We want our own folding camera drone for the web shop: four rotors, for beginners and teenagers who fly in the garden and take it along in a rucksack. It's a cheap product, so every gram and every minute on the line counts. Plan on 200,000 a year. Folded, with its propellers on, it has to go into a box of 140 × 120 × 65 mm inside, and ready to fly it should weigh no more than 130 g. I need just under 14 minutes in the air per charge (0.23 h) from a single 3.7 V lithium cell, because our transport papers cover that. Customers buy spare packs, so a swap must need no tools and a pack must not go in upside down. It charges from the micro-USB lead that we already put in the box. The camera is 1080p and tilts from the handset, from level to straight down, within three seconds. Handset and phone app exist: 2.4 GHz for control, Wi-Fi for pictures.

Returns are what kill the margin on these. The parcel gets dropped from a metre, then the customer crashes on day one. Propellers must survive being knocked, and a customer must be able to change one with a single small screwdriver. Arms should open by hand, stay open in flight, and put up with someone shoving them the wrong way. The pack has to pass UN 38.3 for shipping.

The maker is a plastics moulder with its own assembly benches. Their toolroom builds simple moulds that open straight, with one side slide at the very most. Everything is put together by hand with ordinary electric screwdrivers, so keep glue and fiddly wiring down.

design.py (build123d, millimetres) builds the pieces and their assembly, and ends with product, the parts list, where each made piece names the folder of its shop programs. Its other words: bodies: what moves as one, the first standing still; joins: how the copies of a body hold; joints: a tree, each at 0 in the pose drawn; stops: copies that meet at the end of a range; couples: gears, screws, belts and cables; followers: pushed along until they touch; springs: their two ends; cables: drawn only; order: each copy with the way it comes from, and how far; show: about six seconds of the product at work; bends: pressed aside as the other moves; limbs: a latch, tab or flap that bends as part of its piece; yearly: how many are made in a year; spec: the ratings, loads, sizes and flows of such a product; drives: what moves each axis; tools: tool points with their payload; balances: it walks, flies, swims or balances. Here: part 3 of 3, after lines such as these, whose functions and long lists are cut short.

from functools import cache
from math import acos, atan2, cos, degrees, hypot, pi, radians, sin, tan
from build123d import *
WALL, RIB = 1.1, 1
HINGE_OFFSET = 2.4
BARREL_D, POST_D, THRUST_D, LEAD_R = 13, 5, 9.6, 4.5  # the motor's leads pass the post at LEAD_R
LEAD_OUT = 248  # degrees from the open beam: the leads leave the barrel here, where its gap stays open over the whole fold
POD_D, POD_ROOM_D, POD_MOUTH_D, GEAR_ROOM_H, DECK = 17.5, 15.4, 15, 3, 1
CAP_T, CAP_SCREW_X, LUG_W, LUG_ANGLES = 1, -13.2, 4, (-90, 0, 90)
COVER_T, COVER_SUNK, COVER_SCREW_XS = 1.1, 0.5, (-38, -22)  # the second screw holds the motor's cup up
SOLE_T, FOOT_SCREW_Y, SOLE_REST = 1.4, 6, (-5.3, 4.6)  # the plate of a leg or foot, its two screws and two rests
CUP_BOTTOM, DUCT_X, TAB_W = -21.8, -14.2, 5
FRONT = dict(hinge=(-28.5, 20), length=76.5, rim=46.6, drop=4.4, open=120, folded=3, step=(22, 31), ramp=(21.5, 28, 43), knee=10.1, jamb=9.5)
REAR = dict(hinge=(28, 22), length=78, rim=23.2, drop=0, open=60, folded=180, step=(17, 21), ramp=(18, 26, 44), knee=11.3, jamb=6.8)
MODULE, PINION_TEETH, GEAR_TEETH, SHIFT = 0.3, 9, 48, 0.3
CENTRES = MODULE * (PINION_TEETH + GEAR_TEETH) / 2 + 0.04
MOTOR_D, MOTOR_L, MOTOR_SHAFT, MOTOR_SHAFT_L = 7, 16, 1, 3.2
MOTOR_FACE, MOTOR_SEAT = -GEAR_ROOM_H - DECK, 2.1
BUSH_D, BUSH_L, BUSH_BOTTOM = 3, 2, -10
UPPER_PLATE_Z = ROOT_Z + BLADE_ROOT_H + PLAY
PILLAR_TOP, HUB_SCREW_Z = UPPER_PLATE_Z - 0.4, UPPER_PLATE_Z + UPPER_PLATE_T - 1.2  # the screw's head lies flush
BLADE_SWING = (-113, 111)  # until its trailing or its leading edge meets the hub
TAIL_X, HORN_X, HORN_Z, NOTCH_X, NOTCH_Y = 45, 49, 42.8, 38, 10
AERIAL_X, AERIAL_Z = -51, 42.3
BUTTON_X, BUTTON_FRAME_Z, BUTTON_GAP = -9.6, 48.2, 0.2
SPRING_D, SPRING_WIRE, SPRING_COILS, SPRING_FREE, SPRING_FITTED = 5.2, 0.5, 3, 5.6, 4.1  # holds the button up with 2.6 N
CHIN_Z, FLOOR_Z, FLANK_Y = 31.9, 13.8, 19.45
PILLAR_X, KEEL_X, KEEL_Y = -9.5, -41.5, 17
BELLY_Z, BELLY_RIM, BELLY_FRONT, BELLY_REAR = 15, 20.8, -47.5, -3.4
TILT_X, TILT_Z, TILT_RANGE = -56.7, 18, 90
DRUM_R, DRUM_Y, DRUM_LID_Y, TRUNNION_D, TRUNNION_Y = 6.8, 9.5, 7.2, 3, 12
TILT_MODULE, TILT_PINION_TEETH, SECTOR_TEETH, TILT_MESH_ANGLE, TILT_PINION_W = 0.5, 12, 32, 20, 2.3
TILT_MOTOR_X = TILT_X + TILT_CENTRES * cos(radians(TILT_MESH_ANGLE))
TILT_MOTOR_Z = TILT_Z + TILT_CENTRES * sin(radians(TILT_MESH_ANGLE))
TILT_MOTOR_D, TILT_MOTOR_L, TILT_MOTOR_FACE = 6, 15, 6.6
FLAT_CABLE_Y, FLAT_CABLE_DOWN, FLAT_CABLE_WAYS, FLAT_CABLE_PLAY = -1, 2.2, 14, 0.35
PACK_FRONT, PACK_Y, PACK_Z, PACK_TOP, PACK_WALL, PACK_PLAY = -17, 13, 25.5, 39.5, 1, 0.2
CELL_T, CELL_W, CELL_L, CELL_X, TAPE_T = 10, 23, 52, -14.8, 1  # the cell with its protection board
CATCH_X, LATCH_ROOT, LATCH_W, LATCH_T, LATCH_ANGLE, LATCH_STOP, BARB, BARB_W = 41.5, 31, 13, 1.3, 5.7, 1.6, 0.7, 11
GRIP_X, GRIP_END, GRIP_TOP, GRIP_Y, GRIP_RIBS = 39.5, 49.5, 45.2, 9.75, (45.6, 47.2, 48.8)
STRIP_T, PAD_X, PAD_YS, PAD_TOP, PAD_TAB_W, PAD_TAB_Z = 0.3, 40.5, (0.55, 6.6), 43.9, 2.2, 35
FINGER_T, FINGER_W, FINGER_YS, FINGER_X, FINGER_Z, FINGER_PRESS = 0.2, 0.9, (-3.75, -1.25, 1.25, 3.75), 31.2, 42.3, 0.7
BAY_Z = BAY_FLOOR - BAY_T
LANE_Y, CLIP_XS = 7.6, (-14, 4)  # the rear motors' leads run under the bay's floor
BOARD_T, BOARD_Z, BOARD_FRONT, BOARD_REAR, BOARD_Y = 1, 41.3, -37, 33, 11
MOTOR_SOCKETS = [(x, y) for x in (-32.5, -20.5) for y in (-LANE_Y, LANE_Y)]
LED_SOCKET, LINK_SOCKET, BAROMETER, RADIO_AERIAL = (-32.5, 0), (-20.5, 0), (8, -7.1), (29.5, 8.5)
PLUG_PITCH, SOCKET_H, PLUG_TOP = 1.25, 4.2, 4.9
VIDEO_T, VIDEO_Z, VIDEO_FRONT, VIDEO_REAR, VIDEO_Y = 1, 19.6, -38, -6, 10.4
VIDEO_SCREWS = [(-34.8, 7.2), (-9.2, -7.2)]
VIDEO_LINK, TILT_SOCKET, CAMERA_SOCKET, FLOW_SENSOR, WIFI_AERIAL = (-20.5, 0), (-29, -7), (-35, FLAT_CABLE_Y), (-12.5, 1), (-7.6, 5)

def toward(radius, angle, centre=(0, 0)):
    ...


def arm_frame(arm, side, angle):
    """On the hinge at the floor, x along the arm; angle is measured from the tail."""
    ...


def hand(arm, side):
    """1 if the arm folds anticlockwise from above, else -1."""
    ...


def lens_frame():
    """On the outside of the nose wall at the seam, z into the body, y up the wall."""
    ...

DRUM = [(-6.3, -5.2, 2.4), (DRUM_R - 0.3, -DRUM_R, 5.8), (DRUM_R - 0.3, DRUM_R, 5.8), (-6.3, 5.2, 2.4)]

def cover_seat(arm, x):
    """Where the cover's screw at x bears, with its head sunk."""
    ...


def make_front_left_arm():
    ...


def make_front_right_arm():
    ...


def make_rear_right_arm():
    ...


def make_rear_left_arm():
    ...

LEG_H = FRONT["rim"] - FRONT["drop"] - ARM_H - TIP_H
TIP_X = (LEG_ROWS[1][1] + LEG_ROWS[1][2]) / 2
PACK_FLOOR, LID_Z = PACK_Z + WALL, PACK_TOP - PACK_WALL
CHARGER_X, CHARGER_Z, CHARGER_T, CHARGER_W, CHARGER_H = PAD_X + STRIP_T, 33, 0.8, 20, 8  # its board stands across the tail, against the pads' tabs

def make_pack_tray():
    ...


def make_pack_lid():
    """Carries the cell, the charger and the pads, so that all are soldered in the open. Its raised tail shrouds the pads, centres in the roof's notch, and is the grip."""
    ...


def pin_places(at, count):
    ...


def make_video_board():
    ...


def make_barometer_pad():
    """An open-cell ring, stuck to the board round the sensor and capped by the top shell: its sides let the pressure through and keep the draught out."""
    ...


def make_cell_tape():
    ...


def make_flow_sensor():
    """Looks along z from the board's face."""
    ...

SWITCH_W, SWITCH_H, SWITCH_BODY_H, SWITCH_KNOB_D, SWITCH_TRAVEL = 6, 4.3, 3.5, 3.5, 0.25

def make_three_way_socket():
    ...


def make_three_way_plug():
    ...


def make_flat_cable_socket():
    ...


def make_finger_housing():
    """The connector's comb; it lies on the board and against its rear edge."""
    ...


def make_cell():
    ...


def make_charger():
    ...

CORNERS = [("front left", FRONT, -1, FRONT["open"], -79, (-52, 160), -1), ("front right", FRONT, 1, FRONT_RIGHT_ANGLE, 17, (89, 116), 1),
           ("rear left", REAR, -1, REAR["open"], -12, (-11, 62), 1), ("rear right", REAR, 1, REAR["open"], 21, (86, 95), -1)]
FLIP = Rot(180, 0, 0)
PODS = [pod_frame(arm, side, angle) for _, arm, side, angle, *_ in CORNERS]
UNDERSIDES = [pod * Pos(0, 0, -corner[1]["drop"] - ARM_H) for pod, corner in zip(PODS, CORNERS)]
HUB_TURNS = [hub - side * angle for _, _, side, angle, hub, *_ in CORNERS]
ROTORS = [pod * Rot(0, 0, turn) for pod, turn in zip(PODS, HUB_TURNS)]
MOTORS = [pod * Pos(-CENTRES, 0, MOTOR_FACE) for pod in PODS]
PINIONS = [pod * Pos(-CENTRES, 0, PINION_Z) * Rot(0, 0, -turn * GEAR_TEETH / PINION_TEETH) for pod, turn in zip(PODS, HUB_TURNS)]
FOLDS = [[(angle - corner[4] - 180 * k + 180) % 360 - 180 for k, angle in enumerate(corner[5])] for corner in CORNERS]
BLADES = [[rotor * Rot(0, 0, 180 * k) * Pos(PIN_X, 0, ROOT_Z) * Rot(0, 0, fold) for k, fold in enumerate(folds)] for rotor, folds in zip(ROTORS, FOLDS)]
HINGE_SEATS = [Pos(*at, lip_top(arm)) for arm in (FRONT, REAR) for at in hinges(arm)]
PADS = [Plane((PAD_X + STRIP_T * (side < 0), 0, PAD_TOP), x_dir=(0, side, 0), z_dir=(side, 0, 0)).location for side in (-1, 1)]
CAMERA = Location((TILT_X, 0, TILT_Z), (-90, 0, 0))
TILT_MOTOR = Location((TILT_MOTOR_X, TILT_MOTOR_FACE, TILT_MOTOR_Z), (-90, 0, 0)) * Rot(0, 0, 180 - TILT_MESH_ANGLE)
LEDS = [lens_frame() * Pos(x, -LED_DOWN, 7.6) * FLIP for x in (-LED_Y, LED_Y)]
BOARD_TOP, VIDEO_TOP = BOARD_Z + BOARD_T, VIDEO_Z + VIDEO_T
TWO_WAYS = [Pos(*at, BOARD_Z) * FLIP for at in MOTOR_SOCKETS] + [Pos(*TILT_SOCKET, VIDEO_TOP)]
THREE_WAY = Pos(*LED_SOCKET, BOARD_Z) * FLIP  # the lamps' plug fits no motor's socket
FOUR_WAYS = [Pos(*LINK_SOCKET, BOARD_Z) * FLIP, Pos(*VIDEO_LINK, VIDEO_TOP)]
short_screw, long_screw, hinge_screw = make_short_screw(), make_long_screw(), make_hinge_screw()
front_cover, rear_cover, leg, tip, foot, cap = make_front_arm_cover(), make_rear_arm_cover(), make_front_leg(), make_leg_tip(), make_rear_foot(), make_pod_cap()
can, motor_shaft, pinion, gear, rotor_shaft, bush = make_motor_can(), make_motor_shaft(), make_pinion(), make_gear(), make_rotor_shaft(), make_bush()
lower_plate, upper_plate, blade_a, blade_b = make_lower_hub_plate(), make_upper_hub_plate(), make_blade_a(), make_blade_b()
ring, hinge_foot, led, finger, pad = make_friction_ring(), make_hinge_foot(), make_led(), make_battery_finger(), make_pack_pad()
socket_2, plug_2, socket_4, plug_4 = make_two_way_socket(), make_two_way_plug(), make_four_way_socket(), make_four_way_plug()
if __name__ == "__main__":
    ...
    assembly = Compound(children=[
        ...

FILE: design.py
        Pos(*BAROMETER, BOARD_TOP) * make_barometer_pad(),  # Barometer pad
        Location() * make_finger_housing(),  # Finger housing
        *[Pos(0, y, 0) * finger for y in FINGER_YS],  # Battery finger
        *[place * socket_2 for place in TWO_WAYS],  # Two-way socket
        *[place * plug_2 for place in TWO_WAYS],  # Two-way plug
        THREE_WAY * make_three_way_socket(),  # Three-way socket
        THREE_WAY * make_three_way_plug(),  # Three-way plug
        *[place * socket_4 for place in FOUR_WAYS],  # Four-way socket
        *[place * plug_4 for place in FOUR_WAYS],  # Four-way plug
        Pos(0, 0, VIDEO_Z) * make_video_board(),  # Video board
        *[Pos(*at, VIDEO_TOP) * short_screw for at in VIDEO_SCREWS],  # Board screw
        Pos(*FLOW_SENSOR, VIDEO_Z) * FLIP * make_flow_sensor(),  # Flow sensor
        Pos(*CAMERA_SOCKET, VIDEO_TOP) * make_flat_cable_socket(),  # Flat cable socket
        Location() * make_pack_tray(),  # Pack tray
        Location() * make_pack_lid(),  # Pack lid
        *[place * pad for place in PADS],  # Pack pad
        Pos(CELL_X + CELL_L / 2, 0, LID_Z - TAPE_T) * make_cell_tape(),  # Cell tape
        Pos(CELL_X, 0, LID_Z - TAPE_T - CELL_T) * make_cell(),  # Cell
        Pos(CHARGER_X, 0, CHARGER_Z) * make_charger(),  # Charger
        PODS[0] * make_front_left_arm(),  # Front left arm
        PODS[1] * make_front_right_arm(),  # Front right arm
        PODS[2] * make_rear_left_arm(),  # Rear left arm
        PODS[3] * make_rear_right_arm(),  # Rear right arm
        *[pod * front_cover for pod in PODS[:2]],  # Front arm cover
        *[pod * rear_cover for pod in PODS[2:]],  # Rear arm cover
        *[pod * Pos(x, 0, cover_seat(corner[1], x)) * FLIP * long_screw for pod, corner in zip(PODS, CORNERS) for x in COVER_SCREW_XS],  # Cover screw
        *[under * leg for under in UNDERSIDES[:2]],  # Front leg
        *[under * Pos(TIP_X, 0, -LEG_H) * tip for under in UNDERSIDES[:2]],  # Leg tip
        *[under * foot for under in UNDERSIDES[2:]],  # Rear foot
        *[under * Pos(0, side * FOOT_SCREW_Y, 0) * FLIP * long_screw for under in UNDERSIDES for side in (-1, 1)],  # Foot screw
        *[pod * cap for pod in PODS],  # Pod cap
        *[pod * Pos(CAP_SCREW_X, 0, CAP_T) * short_screw for pod in PODS],  # Cap screw
        *[place * can for place in MOTORS[1:3]],  # Motor can
        *[place * motor_shaft for place in MOTORS[1:3]],  # Motor shaft
        *[place * can for place in MOTORS[::3]],  # Reverse motor can
        *[place * motor_shaft for place in MOTORS[::3]],  # Reverse motor shaft
        *[place * pinion for place in PINIONS],  # Pinion
        *[pod * Pos(0, 0, -GEAR_ROOM_H - BUSH_L) * bush for pod in PODS],  # Upper bush
        *[pod * Pos(0, 0, BUSH_BOTTOM) * bush for pod in PODS],  # Lower bush
        *[place * rotor_shaft for place in ROTORS],  # Rotor shaft
        *[place * gear for place in ROTORS],  # Gear
        *[place * lower_plate for place in ROTORS],  # Lower hub plate
        *[place * Pos(0, 0, UPPER_PLATE_Z) * upper_plate for place in ROTORS],  # Upper hub plate
        *[place * Pos(0, 0, HUB_SCREW_Z) * long_screw for place in ROTORS],  # Hub screw
        *[place * blade_a for place in BLADES[0] + BLADES[3]],  # Blade A
        *[place * blade_b for place in BLADES[1] + BLADES[2]],  # Blade B
    ])


def xyz(frame, point=(0, 0, 0)):
    return [round(v, 3) for v in (frame * Pos(*point)).position]


def copies(piece, *numbers):
    return [f"{piece}-{n}" for n in numbers]


def made(name, material, finish, **more):
    return {name: {"folder": name.lower().replace(" ", "_"), "material": material, "finish": finish, **more}}


def bought(name, sold_as, material, finish, grams, **more):
    return {name: {"bought": sold_as, "material": material, "finish": finish, "grams": grams, **more}}


GREY, BLACK = "#5b5d62 paint", "#1d1d20 plastic"
# The motors are ordered in two hands, with a plug on leads cut to length, and a knurl on the shaft, which is drawn plain
MOTOR = "coreless motor 7 x 16, shaft 1, 3.7 V, 58000 rpm, 0.5 ohm, clockwise, red and blue leads"
REVERSE_MOTOR = "coreless motor 7 x 16, shaft 1, 3.7 V, 58000 rpm, 0.5 ohm, anticlockwise, white and black leads"
CONNECTOR = "spring battery connector, right angle, 4 ways, 2.5 pitch, 4 A and 1 N a way, 1.1 mm of travel"
TILT_GEAR_MOTOR = "planetary gear motor 6 x 15, 3 V, 18 rpm, 0.01 N m, 0.02 at stall, D shaft 2"
SWITCH = "tactile switch 6 x 6 x 4.3, surface mount, 2.6 N"
ALL = (1, 2, 3, 4)
ARMS = [f"{corner[0].capitalize()} arm-1" for corner in CORNERS]
COVERS = copies("Front arm cover", 1, 2) + copies("Rear arm cover", 1, 2)
FEET = copies("Front leg", 1, 2) + copies("Rear foot", 1, 2)

MOTOR_COPIES = [[f"{kind} {part}-{n}" for part in ("can", "shaft")] for kind, n in (("Reverse motor", 1), ("Motor", 1), ("Motor", 2), ("Reverse motor", 2))]  # each turns against its rotor
BLADE_COPIES = [copies("Blade A", 1, 2), copies("Blade B", 1, 2), copies("Blade B", 3, 4), copies("Blade A", 3, 4)]
UP, DOWN = [0, 0, 1], [0, 0, -1]

pieces = {
    **made("Top shell", "ABS", GREY), **made("Lower shell", "ABS", GREY), **made("Power button", "ABS", GREY), **made("Nose lens", "PC", "clear"),
    **made("Hinge foot", "ABS", BLACK), **made("Belly cover", "ABS", BLACK), **made("Camera hood", "ABS", BLACK), **made("Camera drum", "ABS", BLACK),
    **made("Camera lid", "acetal (POM)", BLACK), **made("Tilt pinion", "PA6", "white plastic"),
    **made("Flight board", "FR4", "green"), **made("Video board", "FR4", "green"), **made("Barometer pad", "foam", "black foam"), **made("Button spring", "stainless steel 304", "steel"),
    **made("Battery bay", "ABS", BLACK), **made("Pack pad", "brass C260", "gold"), **made("Slip bush", "silicone", "black rubber"),
    **made("Click spring", "steel C45", "blackened steel", flexible=True),
    **made("Pack tray", "ABS", BLACK), **made("Pack lid", "ABS", BLACK), **made("Cell tape", "foam", "black foam"),
    **made("Front left arm", "ABS", GREY), **made("Front right arm", "ABS", GREY), **made("Rear left arm", "ABS", GREY), **made("Rear right arm", "ABS", GREY),
    **made("Front arm cover", "ABS", GREY), **made("Rear arm cover", "ABS", GREY), **made("Front leg", "ABS", GREY), **made("Rear foot", "ABS", GREY),
    **made("Leg tip", "TPE", "black rubber"), **made("Pod cap", "ABS", BLACK), **made("Pinion", "PA6", "white plastic"),
    **made("Gear", "acetal (POM)", "light grey plastic"), **made("Rotor shaft", "bolt steel 23MnB4", "blackened steel"),
    **made("Lower hub plate", "PA6", BLACK), **made("Upper hub plate", "PA6", BLACK),
    **made("Blade A", "PP", "#2e2f35 plastic"), **made("Blade B", "PP", "#2e2f35 plastic"),
    **{name: {"bought": "TAPPING 1.4x4", "finish": "nickel"} for name in ("Belly screw", "Hood screw", "Board screw", "Cap screw")},
    **{name: {"bought": "TAPPING 1.4x5", "finish": "nickel"} for name in ("Cover screw", "Foot screw", "Hub screw")},
    "Hinge screw": {"bought": "TAPPING 1.7x8", "finish": "nickel"},
    "Friction ring": {"bought": "ORING 5x1.5", "material": "rubber NBR"}, "LED": {"bought": "LED 3", "finish": "clear"},
    **bought("Motor can", MOTOR, "steel, nickel plated", "nickel", 2.55), **bought("Motor shaft", MOTOR, "stainless steel", "steel", 0.1),
    **bought("Reverse motor can", REVERSE_MOTOR, "steel, nickel plated", "nickel", 2.55), **bought("Reverse motor shaft", REVERSE_MOTOR, "stainless steel", "steel", 0.1),
    **bought("Finger housing", CONNECTOR, "LCP", "black plastic", 0.2), **bought("Battery finger", CONNECTOR, "phosphor bronze", "gold", 0.04, flexible=True),
    **bought("Upper bush", "sintered bronze bush 1.5 x 3 x 2", "sintered bronze, oil-soaked", "bronze", 0.07),
    **bought("Lower bush", "sintered bronze bush 1.5 x 3 x 2", "sintered bronze, oil-soaked", "bronze", 0.07),
    **bought("Tilt motor", TILT_GEAR_MOTOR, "steel, nickel plated", "nickel", 1.2), **bought("Tilt motor shaft", TILT_GEAR_MOTOR, "acetal", "black plastic", 0.03),
    **bought("Camera module", "camera module 1080p, 8 x 8, M6 lens, MIPI flat cable of 14 ways, 2.8, 1.8 and 1.2 V, 0.15 W", "plastic and glass", "black plastic", 0.6),
    **bought("Flow sensor", "optical flow sensor 6 x 6 with lens, SPI, 3 V 0.03 W", "plastic and glass", "black plastic", 0.2),
    **bought("Barometer", "barometric pressure sensor BMP280, 3 V", "steel", "steel", 0.01),
    **bought("Switch body", SWITCH, "pa6", "black plastic", 0.25), **bought("Switch knob", SWITCH, "pom", "grey plastic", 0.025),
    **bought("Two-way socket", "wire-to-board socket, 1.25 pitch, 2 ways, keyed, 2.5 A", "PA6", "beige plastic", 0.05),
    **bought("Two-way plug", "crimp plug, 1.25 pitch, 2 ways, keyed, 2.5 A", "PA6", "white plastic", 0.04),
    **bought("Three-way socket", "wire-to-board socket, 1.25 pitch, 3 ways, keyed, 1 A", "PA6", "beige plastic", 0.07),
    **bought("Three-way plug", "crimp plug, 1.25 pitch, 3 ways, keyed, 1 A", "PA6", "white plastic", 0.055),
    **bought("Four-way socket", "wire-to-board socket, 1.25 pitch, 4 ways, keyed, 1 A", "PA6", "beige plastic", 0.09),
    **bought("Four-way plug", "crimp plug, 1.25 pitch, 4 ways, keyed, 1 A", "PA6", "white plastic", 0.07),
    **bought("Flat cable socket", "flat cable socket, 0.5 pitch, 14 ways, flip lock", "LCP", "beige plastic", 0.05),
    **bought("Cell", "lithium polymer pouch cell 102350, 3.7 V, 1200 mAh, 10 C, with 10 A protection board and thermistor", "cell in aluminium foil", "aluminium", 23),
    **bought("Charger", "lithium charger module with micro-USB B socket, 5 V in, 4.2 V 0.5 A out", "FR4", "steel", 0.6),
}

bodies = {"frame": [], "camera": ["Camera drum-1", "Camera lid-1", "Camera module-1"], "tilt motor": ["Tilt motor shaft-1", "Slip bush-1", "Tilt pinion-1"],
          "pack": ["Pack tray-1", "Pack lid-1", "Pack pad-1", "Pack pad-2", "Cell tape-1", "Cell-1", "Charger-1"],
          "button": ["Power button-1"], "switch": ["Switch knob-1"]}
joins = [["Nose lens-1", "Lower shell-1", "glue"], ["LED-1", "Nose lens-1", "glue"], ["LED-2", "Nose lens-1", "glue"],
         ["Camera lid-1", "Camera drum-1", "press"],  # a light push fit: its outline takes the torque, and the trunnions' slots keep it shut
         ["Slip bush-1", "Tilt motor shaft-1", "press"], ["Tilt pinion-1", "Slip bush-1", "press"],  # the hood keeps them on
         ["Pack lid-1", "Pack tray-1", "weld"],  # by ultrasound; the ridge that melts is left off
         ["Camera module-1", "Camera drum-1", "glue"], ["Tilt motor-1", "Belly cover-1", "glue"], ["Cell tape-1", "Pack lid-1", "glue"], ["Cell-1", "Cell tape-1", "glue"],
         ["Charger-1", "Pack lid-1", "glue"], ["Pack pad-1", "Pack lid-1", "glue"], ["Pack pad-2", "Pack lid-1", "glue"], ["Barometer pad-1", "Flight board-1", "glue"],
         ["Pack pad-1", "Charger-1", "solder"], ["Pack pad-2", "Charger-1", "solder"], ["Leg tip-1", "Front leg-1", "snap"], ["Leg tip-2", "Front leg-2", "snap"],
         *[[part, "Flight board-1", "solder"] for part in ["Switch body-1", "Barometer-1", "Three-way socket-1", "Four-way socket-1", *copies("Two-way socket", *ALL), *copies("Battery finger", *ALL)]],
         *[[part, "Video board-1", "solder"] for part in ("Flow sensor-1", "Flat cable socket-1", "Four-way socket-2", "Two-way socket-5")],
         # The plugs are held by their friction locks, and pull out by hand
         *[[f"Two-way plug-{n}", f"Two-way socket-{n}", "press"] for n in (*ALL, 5)], ["Three-way plug-1", "Three-way socket-1", "press"],
         *[[f"Four-way plug-{n}", f"Four-way socket-{n}", "press"] for n in (1, 2)]]
joints = [
    {"name": "tilt", "type": "hinge", "on": "frame", "moves": "camera", "at": xyz(CAMERA), "axis": [0, -1, 0], "range": [0, TILT_RANGE]},
    {"name": "tilt motor", "type": "hinge", "on": "frame", "moves": "tilt motor", "at": xyz(TILT_MOTOR), "axis": [0, -1, 0]},
    {"name": "pack", "type": "slide", "on": "frame", "moves": "pack", "at": [TAIL_X, 0, PACK_Z], "axis": [1, 0, 0], "range": [0, TAIL_X - PACK_FRONT + 5], "comes_out": True,
     "after": {"latch": LATCH_ANGLE}, "holds_by": ["Pack tray-1", "Battery bay-1"]},  # the barb's square face does not let go under a pull
    {"name": "button", "type": "slide", "on": "frame", "moves": "button", "at": [BUTTON_X, 0, BUTTON_FRAME_Z], "axis": DOWN, "range": [0, BUTTON_GAP + SWITCH_TRAVEL]},
    {"name": "switch", "type": "slide", "on": "frame", "moves": "switch", "at": [BUTTON_X, 0, BOARD_TOP + SWITCH_H], "axis": DOWN, "range": [0, SWITCH_TRAVEL]}]
stops = [{"joint": "pack", "at": 0, "between": ["Pack tray-1", "Battery bay-1"]}, {"joint": "button", "at": 0, "between": ["Power button-1", "Top shell-1"]},
         *[{"joint": "tilt", "at": end, "between": ["Camera drum-1", "Camera hood-1"]} for end in (0, TILT_RANGE)]]
couples = [{"follows": "tilt motor", "drive": "tilt", "ratio": -SECTOR_TEETH / TILT_PINION_TEETH, "between": ["Tilt pinion-1", "Camera lid-1"]}]
followers = [{"joint": "switch", "between": ["Switch knob-1", "Power button-1"], "toward": -1}]
limbs = [{"name": "latch", "of": "Pack tray-1", "box": [[LATCH_ROOT, -LATCH_W / 2 - 0.5, PACK_Z - 2], [GRIP_END + 1, LATCH_W / 2 + 0.5, PACK_Z + LATCH_T + 0.2]],
          "at": [LATCH_ROOT, 0, PACK_Z + 0.5], "axis": [0, -1, 0], "range": [0, LATCH_ANGLE]}]
drives = [{"joint": "tilt", "by": ["Tilt motor-1", "Tilt motor shaft-1"], "rated": 0.024, "peak": 0.027, "speed": 40}]  # the slip bush sets the peak
arm_steps = []


def stowed(k):
    """Both blades turned back along their arm; the rear ones splay out to clear the keel."""
    name, arm, side, *_ = CORNERS[k]
    hub, first, second = (hand(arm, side) * angle for angle in ((90, 90, -90) if arm is FRONT else (132, 70, -110)))
    return {f"{name} rotor": (hub - HUB_TURNS[k] + 180) % 360 - 180, f"{name} blade 1": first - FOLDS[k][0], f"{name} blade 2": second - FOLDS[k][1]}


def fold_range(k):
    _, arm, side, angle, *_ = CORNERS[k]
    return [hand(arm, side) * side * (arm[end] - angle) for end in ("open", "folded")]


for k, (name, arm, side, angle, _, _, sense) in enumerate(CORNERS):
    n, fold, (motor_can, motor_rotor) = k + 1, f"{name} fold", MOTOR_COPIES[k]
    foot_screws, cover_screws = (copies(piece, 2 * k + 1, 2 * k + 2) for piece in ("Foot screw", "Cover screw"))
    bodies[f"{name} arm"] = [ARMS[k], COVERS[k], FEET[k], *copies("Leg tip", n)[:arm is FRONT], *foot_screws, *cover_screws, motor_can,
                             *[f"{piece}-{n}" for piece in ("Pod cap", "Cap screw", "Upper bush", "Lower bush")]]
    bodies[f"{name} motor"] = [motor_rotor, f"Pinion-{n}"]
    bodies[f"{name} rotor"] = [f"{piece}-{n}" for piece in ("Rotor shaft", "Gear", "Lower hub plate", "Upper hub plate", "Hub screw")]
    joins += [[copy, ARMS[k], "press"] for copy in (motor_can, f"Upper bush-{n}", f"Lower bush-{n}")]  # the cover's cup, the gear and the shaft's head keep them in
    joins += [[f"Pinion-{n}", motor_rotor, "press"], [f"Gear-{n}", f"Rotor shaft-{n}", "press"]]
    other = (k + 2) % 4  # a rear arm swings while the front one is open, a front arm while the rear one is folded
    first = stowed(k) | stowed(other) | {f"{CORNERS[other][0]} fold": fold_range(other)[arm is FRONT]}
    joints += [{"name": fold, "type": "hinge", "on": "frame", "moves": f"{name} arm", "at": xyz(HINGE_SEATS[k]), "axis": [0, 0, hand(arm, side)], "range": fold_range(k),
                "after": first, "lifted": True, "holds_by": [f"Click spring-{n}", ARMS[k]]},  # the leaf presses on the barrel all the way; the ring adds its drag
               {"name": f"{name} rotor", "type": "hinge", "on": f"{name} arm", "moves": f"{name} rotor", "at": xyz(PODS[k]), "axis": UP},
               {"name": f"{name} motor", "type": "hinge", "on": f"{name} arm", "moves": f"{name} motor", "at": xyz(MOTORS[k]), "axis": UP}]
    stops += [{"joint": fold, "at": end, "between": [ARMS[k], "Lower shell-1"]} for end in fold_range(k)]
    couples.append({"follows": f"{name} motor", "drive": f"{name} rotor", "ratio": -GEAR_TEETH / PINION_TEETH, "between": [f"Pinion-{n}", f"Gear-{n}"]})
    drives.append({"joint": f"{name} rotor", "by": MOTOR_COPIES[k], "rated": 0.0032, "peak": 0.0047, "speed": 7700 * 6})  # at 1.2 and 1.7 A; hover takes 0.003
    for j, blade in enumerate(BLADE_COPIES[k]):
        pivot, swing = f"{name} blade {j + 1}", sorted(sense * end - FOLDS[k][j] for end in BLADE_SWING)
        bodies[pivot] = [blade]
        joints.append({"name": pivot, "type": "hinge", "on": f"{name} rotor", "moves": pivot, "at": xyz(BLADES[k][j]), "axis": UP, "range": swing,
                       "after": {f"{name} blade {2 - j}": -FOLDS[k][1 - j]}, "holds_by": "load"})
        stops += [{"joint": pivot, "at": end, "between": [blade, f"Lower hub plate-{n}"]} for end in swing]
    leg = [{"group": f"{name} leg", "steps": [{"put": [FEET[k]]}, {"put": [f"Leg tip-{n}"], "from": DOWN, "travel": 5}]}] if arm is FRONT else []
    arm_steps += [
        {"group": f"{name} motor", "steps": [{"put": MOTOR_COPIES[k]}, {"put": [f"Pinion-{n}"], "from": UP, "travel": 8}]}, *leg,
        {"group": f"{name} arm", "steps": [
            {"put": [ARMS[k]]}, {"put": [f"Upper bush-{n}"], "from": UP, "travel": 10}, {"put": [f"Lower bush-{n}"], "from": DOWN, "travel": 12},
            {"put": [f"@{name} motor"], "from": DOWN, "travel": 22}, {"put": [f"Rotor shaft-{n}"], "from": DOWN, "travel": 22},
            {"put": [f"Gear-{n}"], "from": UP, "travel": 10},  # in sight, and the free pinion turns into mesh
            {"put": [COVERS[k]], "from": DOWN, "travel": 15}, {"put": cover_screws, "from": DOWN, "travel": 12},
            {"put": [f"@{name} leg" if leg else FEET[k]], "from": DOWN, "travel": 16}, {"put": foot_screws, "from": DOWN, "travel": 36},
            {"put": [f"Pod cap-{n}"], "from": UP, "travel": 10}, {"put": [f"Cap screw-{n}"], "from": UP, "travel": 10}]}]

# Cables
MOTOR_WIRE, SIGNAL_WIRE, CELL_WIRE, COAX, FLAT_CABLE = 0.65, 0.5, 1.2, 0.8, 0.15  # AWG 28, 32 and 22 in PTFE; the flat cable's thickness
PLUG_FACE, VIDEO_PLUG_FACE = BOARD_Z - PLUG_TOP, VIDEO_TOP + PLUG_TOP
LEAD_COLOURS = {1: ("red", "blue"), -1: ("white", "black")}  # by the rotor's turning sense


def laid(body, corners, d, frame=Location()):
    """The ends of a wire's run on one body, and both ends of each of its bends."""
    spots = [(frame * Pos(*corner)).position for corner in corners]
    ways = [(b - a).normalized() for a, b in zip(spots, spots[1:])]
    points = [(spots[0], ways[0])]
    for spot, before, after in zip(spots[1:], ways, ways[1:]):
        reach = max(3.3 * d, 0.6) * tan(radians(before.get_angle(after)) / 2)
        points += [(spot - before * reach, before), (spot + after * reach, after)]
    return [[body, [round(v, 2) for v in spot], [round(v, 3) for v in way]] for spot, way in points + [(spots[-1], ways[-1])]]


def wire(d, colour, *runs):
    return {"d": d, "finish": f"{colour} plastic", "through": sum(runs, [])}


def motor_lead(k, pole):
    """From the brush plate up the duct, along the channel and round the hinge's hub, then through the body to its plug, with 10 mm of slack for the fold."""
    name, arm, side, *_, sense = CORNERS[k]
    y, z, hinge = 0.7 * pole - 0.35, -arm["drop"] - 5.7 + 0.7 * pole, (-arm["length"], HINGE_OFFSET)
    under, aside = MOTOR_FACE - MOTOR_L - MOTOR_WIRE / 2, HINGE_OFFSET - LEAD_R
    in_arm = [(1 - CENTRES, y, under), (DUCT_X, y, under), (DUCT_X, y, z), (COVER_SCREW_XS[1] + 2.5, aside, z), (hinge[0] + 2, aside, z)]
    pin, level = pin_places(MOTOR_SOCKETS[k], 2)[pole], arm["rim"] + z
    way_out = [xyz(arm_frame(arm, side, arm["open"]), (u, hand(arm, side) * v, level)) for u, v in ((0.5, -LEAD_R), (-2, -LEAD_R), toward(10, LEAD_OUT))]
    if arm is FRONT:
        ahead, low = pin[0] - 5, PLUG_FACE - 7
        in_body = [(ahead, pin[1], level - 1.5), (ahead, pin[1], low), (*pin, low)]
    else:
        lane, high, low = pin[1] * 0.52 + side * LANE_Y * 0.48, BAY_Z - MOTOR_WIRE, FLOOR_Z + 2 + 0.7 * pole
        in_body = [(35, side * 2.5, level), (19, side * 3.5, low), (15, lane, low), (10.5, lane, low), (8, lane, high),
                   (CLIP_XS[0] - 1, lane, high), (*pin, high)]
    in_arm = [(x, hand(arm, side) * y, z) for x, y, z in in_arm]
    return wire(MOTOR_WIRE, LEAD_COLOURS[sense][pole], laid(f"{name} arm", in_arm, MOTOR_WIRE, PODS[k]), laid("frame", way_out + in_body + [(*pin, PLUG_FACE)], MOTOR_WIRE))


def led_lead(k, pole):
    """Each anode has an outer way of the plug; the cathodes share the middle one."""
    leg, knee = (xyz(LEDS[k], ((2 * k - 1) * (1.27 - 2.54 * pole), 0, -length)) for length in (3.5, 6))
    x, y = pin_places(LED_SOCKET, 3)[1 if pole else 2 * k]
    x, low = x + pole * (0.5 * k - 0.25), PLUG_FACE - 2.2 - 0.6 * k
    return wire(SIGNAL_WIRE, ("red", "black")[pole], laid("frame", [leg, knee, (KEEL_X + 2, y + 2 * k - 1, low), (x, y, low), (x, y, PLUG_FACE)], SIGNAL_WIRE))


def link_lead(way, colour):
    """With a loop that lets the belly come 28 mm away before it is unplugged."""
    (x, y), high, low = pin_places(LINK_SOCKET, 4)[way], PLUG_FACE - 4.2, VIDEO_PLUG_FACE + 2.3
    loop = [(x, PLUG_FACE), (x, high), (x - 15.5, high), (x - 15.5, low), (x, low), (x, VIDEO_PLUG_FACE)]
    return wire(SIGNAL_WIRE, colour, laid("frame", [(u, y, z) for u, z in loop], SIGNAL_WIRE))


def tilt_lead(pole):
    (x, y), end, z = pin_places(TILT_SOCKET, 2)[pole], TILT_MOTOR_FACE - TILT_MOTOR_L - SIGNAL_WIRE / 2, TILT_MOTOR_Z + 0.9 * pole - 0.2
    corners = [(TILT_MOTOR_X, end, z), (KEEL_X + 4, end, z), (x - 4, y, VIDEO_PLUG_FACE + 2.2), (x, y, VIDEO_PLUG_FACE + 2.2), (x, y, VIDEO_PLUG_FACE)]
    return wire(SIGNAL_WIRE, ("red", "black")[pole], laid("frame", corners, SIGNAL_WIRE))


def camera_cable():
    """With a loop of 12 mm that the drum takes up as it tilts."""
    y, low, high, rise, fall = CAMERA_SOCKET[1], TILT_Z - FLAT_CABLE_DOWN, VIDEO_TOP + 0.5, KEEL_X + 1.6, VIDEO_FRONT - 0.2
    loop = [(BELLY_FRONT + 0.5, BELLY_Z + 2.2), (rise, BELLY_Z + 2.2), (rise, high + 6), (fall, high + 6), (fall, high), (CAMERA_SOCKET[0] - 1.7, high)]
    return wire(FLAT_CABLE, "amber", laid("camera", [(TILT_X + 1.4, y, low), (TILT_X + DRUM_R - 0.2, y, low)], FLAT_CABLE),
                laid("frame", [(x, y, z) for x, z in loop], FLAT_CABLE))


def aerials():
    """Each is a quarter wave at 2.4 GHz, 31 mm, that leads away from its board: the bared end of a coaxial lead in the nose, and a wire along the floor of the waist."""
    over, lane = BOARD_TOP + 2.7, 5
    radio = [(*RADIO_AERIAL, BOARD_Z), (*RADIO_AERIAL, over), (24, RADIO_AERIAL[1], over), (18, lane, over), (BOARD_FRONT, lane, over), (AERIAL_X, lane, AERIAL_Z), (AERIAL_X, -16, AERIAL_Z)]
    wifi = [(*WIFI_AERIAL, VIDEO_Z), (*WIFI_AERIAL, VIDEO_TOP + 1.8), (-2, 3, VIDEO_TOP + 1.8), (6, 0, FLOOR_Z + WALL + 0.3), (19, 0, FLOOR_Z + WALL + 0.3)]
    return [wire(COAX, "grey", laid("frame", radio, COAX)), wire(SIGNAL_WIRE, "grey", laid("frame", wifi, SIGNAL_WIRE))]


def cell_lead(side, colour):
    """To a pad's tab, which also lies on the charger's output."""
    tab = (PAD_X, side * (PAD_YS[1] - PAD_TAB_W / 2), PAD_TAB_Z + 1)
    return wire(CELL_WIRE, colour, laid("pack", [(CELL_X + CELL_L, side * 7.5, CHARGER_Z - 3), tab], CELL_WIRE))


# Rails
#   VBAT, 3.7 V, 4 A in hover, 7 A peak: the cell and its protection board, two pack pads, two ways of the battery connector a pole; charged at 0.5 A by the pack's charger
#   VSW, 3.7 V, 0.4 A: from VBAT through Q5 of the flight board, latched on by the power button; to the video board by the four-way link
#   +3V0, 0.06 A: U5 of the flight board, for controller, gyro, barometer, radio and the shunts' amplifiers
#   Video board: step-down converters U3 (+3V0, 0.15 A: Wi-Fi, flash, flow sensor) and U6 (+1V2, 0.2 A: the cores of processor and camera);
#     linear U7 and U8 make the camera's +2V8 (20 mA) and +1V8 (5 mA). The board loses 0.7 W and runs 35 K warm; air enters by the belly's vents and leaves by the hinge pockets
# Loads
#   Rotor motors, 1.1 A in hover and 1.7 A at full throttle each: low-side MOSFETs Q1 to Q4 with flyback diodes, sockets J2 to J5, two leads each through the arm and its hinge
#     A blocked one would draw 6 A: the controller reads each on its own shunt, R20 to R23, through U6 to U9 (0.4 V an ampere), and stops all four after 0.1 s over 2.5 A
#   Nose LEDs, 10 mA each: R16 and R24, Q7, three-way socket J6; the tail LED is D7. Camera: flat cable to J3 of the video board
#   Tilt motor, 0.15 A: bridge U4 on +3V0 and socket J2 of the video board. The processor finds each end by the current in R7, and the angle between them by running time
#   Gyro, barometer and flow sensor sit on their boards. There are no brakes or encoders.
#   Stop: the handset's stop key, a lost link or the power button takes the gate drive from Q1 to Q4, each by way of the controller
cables = [*[motor_lead(k, pole) for k in range(len(CORNERS)) for pole in (0, 1)], *[led_lead(k, pole) for k in (0, 1) for pole in (0, 1)],
          *[link_lead(way, colour) for way, colour in enumerate(("red", "black", "yellow", "white"))], tilt_lead(0), tilt_lead(1), camera_cable(),
          *aerials(), cell_lead(-1, "red"), cell_lead(1, "black")]

order = [
    *arm_steps,
    {"group": "flight board", "steps": [
        {"put": ["Flight board-1"]}, {"put": ["Switch body-1", "Switch knob-1"], "from": UP, "travel": 8}, {"put": ["Barometer-1"], "from": UP, "travel": 8},
        {"put": [*copies("Two-way socket", *ALL), "Three-way socket-1", "Four-way socket-1"], "from": DOWN, "travel": 8}, {"put": ["Finger housing-1", *copies("Battery finger", *ALL)], "from": UP, "travel": 8},
        {"put": ["Barometer pad-1"], "from": UP, "travel": 8}]},
    {"group": "lower shell", "steps": [
        {"put": ["Lower shell-1"]}, {"put": ["Nose lens-1"], "path": [[2, 0, 0.8], [0, 0, 14]]},
        {"put": copies("LED", 1, 2), "from": list(lens_frame().z_axis.direction), "travel": 30}]},
    {"group": "camera", "steps": [{"put": ["Camera drum-1"]}, {"put": ["Camera module-1"], "from": [0, 1, 0], "travel": 15}, {"put": ["Camera lid-1"], "from": [0, 1, 0], "travel": 8}]},
    {"group": "tilt motor", "steps": [{"put": ["Tilt motor-1", "Tilt motor shaft-1"]}, *[{"put": [part], "from": [0, 1, 0], "travel": 6} for part in ("Slip bush-1", "Tilt pinion-1")]]},
    {"group": "video board", "steps": [
        {"put": ["Video board-1"]}, {"put": ["Flow sensor-1"], "from": DOWN, "travel": 6},
        {"put": ["Flat cable socket-1", "Four-way socket-2", "Two-way socket-5"], "from": UP, "travel": 6}]},
    {"group": "belly", "steps": [
        {"put": ["Belly cover-1"]}, {"put": ["@video board"], "from": UP, "travel": 12}, {"put": copies("Board screw", 5, 6), "from": UP, "travel": 12},
        {"put": ["@camera"], "from": UP, "travel": 20}, {"put": ["@tilt motor"], "path": [[0, -2.5, 0], [0, 0, 16]]},
        {"put": ["Two-way plug-5", "Four-way plug-2"], "from": UP, "travel": 8}]},
    {"group": "pack", "steps": [  # built on the upturned lid; the tray goes on last, and has no wire
        {"put": ["Pack lid-1"]}, {"put": copies("Pack pad", 1, 2), "from": DOWN, "travel": 14},
        *[{"put": [part], "from": DOWN, "travel": 14} for part in ("Charger-1", "Cell tape-1", "Cell-1", "Pack tray-1")]]},
    {"put": ["Top shell-1"]}, {"put": ["Power button-1"], "from": DOWN, "travel": 40}, {"put": ["Button spring-1"], "from": DOWN, "travel": 40},
    {"put": ["@flight board"], "from": DOWN, "travel": 35},
    {"put": copies("Board screw", *ALL), "from": DOWN, "travel": 35},
    *[{"put": [f"@{corner[0]} arm"], "from": DOWN, "travel": 30} for corner in CORNERS],
    {"put": ["Battery bay-1"], "from": DOWN, "travel": 30}, {"put": copies("Click spring", *ALL), "from": DOWN, "travel": 28},
    {"put": copies("Friction ring", *ALL), "from": DOWN, "travel": 12},
    {"put": copies("Two-way plug", *ALL), "from": DOWN, "travel": 30},  # the rear leads are pressed into the bay's forks, in sight
    {"put": ["@lower shell"], "from": DOWN, "travel": 45}, {"put": copies("Hinge foot", 1, 2), "from": DOWN, "travel": 10},
    {"put": copies("Hinge screw", *ALL), "from": DOWN, "travel": 30},
    {"put": ["Camera hood-1"], "from": DOWN, "travel": 25}, {"put": ["Hood screw-1"], "from": DOWN, "travel": 25},
    {"put": ["Three-way plug-1", "Four-way plug-1"], "from": DOWN, "travel": 30},  # through the keel's opening
    {"put": ["@belly"], "from": DOWN, "travel": 25}, {"put": copies("Belly screw", *ALL), "from": DOWN, "travel": 15},
    {"put": copies("Lower hub plate", *ALL), "from": UP, "travel": 12}, {"put": sum(BLADE_COPIES, []), "from": UP, "travel": 10},
    {"put": copies("Upper hub plate", *ALL), "from": UP, "travel": 8}, {"put": copies("Hub screw", *ALL), "from": UP, "travel": 10},
    {"put": ["@pack"], "from": [1, 0, 0], "travel": 70}]

spread = {f"{corner[0]} blade {j + 1}": -FOLDS[k][j] for k, corner in enumerate(CORNERS) for j in (0, 1)}
spun = lambda turns: {f"{corner[0]} rotor": corner[6] * 360 * turns for corner in CORNERS}
swung = lambda arm, end: {f"{corner[0]} fold": fold_range(k)[end] for k, corner in enumerate(CORNERS) if corner[1] is arm}
show = [{"move": swung(FRONT, 0) | stowed(0) | stowed(1) | stowed(2) | stowed(3), "seconds": 0.6},
        *[{"move": swung(arm, end), "seconds": 0.6} for arm, end in ((REAR, 1), (FRONT, 1), (FRONT, 0), (REAR, 0))],
        {"move": {"button": BUTTON_GAP + SWITCH_TRAVEL}, "seconds": 0.15}, {"move": {"button": 0}, "light": True, "seconds": 0.15}, {"move": spread | spun(1), "seconds": 0.8},
        {"move": spun(5) | {"tilt": TILT_RANGE}, "seconds": 1.5, "steady": True}, {"move": spun(8) | {"tilt": 0}, "seconds": 1.1, "steady": True}]

product = {
    "name": "Folding camera quadcopter", "yearly": 200000, "balances": True,
    "pieces": pieces, "bodies": bodies, "joins": joins, "joints": joints, "stops": stops, "couples": couples, "followers": followers, "limbs": limbs,
    "bends": [[f"Battery finger-{n}", f"Pack pad-{(n + 1) // 2}"] for n in ALL], "drives": drives,
    "springs": [{"copy": "Button spring-1", "from": ["frame", [BUTTON_X, 0, BOARD_TOP + SWITCH_BODY_H]], "to": ["button", [BUTTON_X, 0, BOARD_TOP + SWITCH_BODY_H + SPRING_FITTED]]}],
    "tools": [{"on": "Camera module-1", "at": [TILT_X + DRUM[0][0], 0, TILT_Z], "payload_kg": 0}],  # it carries its camera and nothing else
    "cables": cables, "order": order, "show": show,
    "spec": {"grams": 100, "volts": 3.7, "watts": 15, "run_hours": 0.23,
             "loads": [{"on": plate, "newtons": 0.5, "way": UP} for plate in copies("Lower hub plate", *ALL)]},  # full thrust on a fresh cell; 0.45 at 3.7 V, 0.29 in hover
}
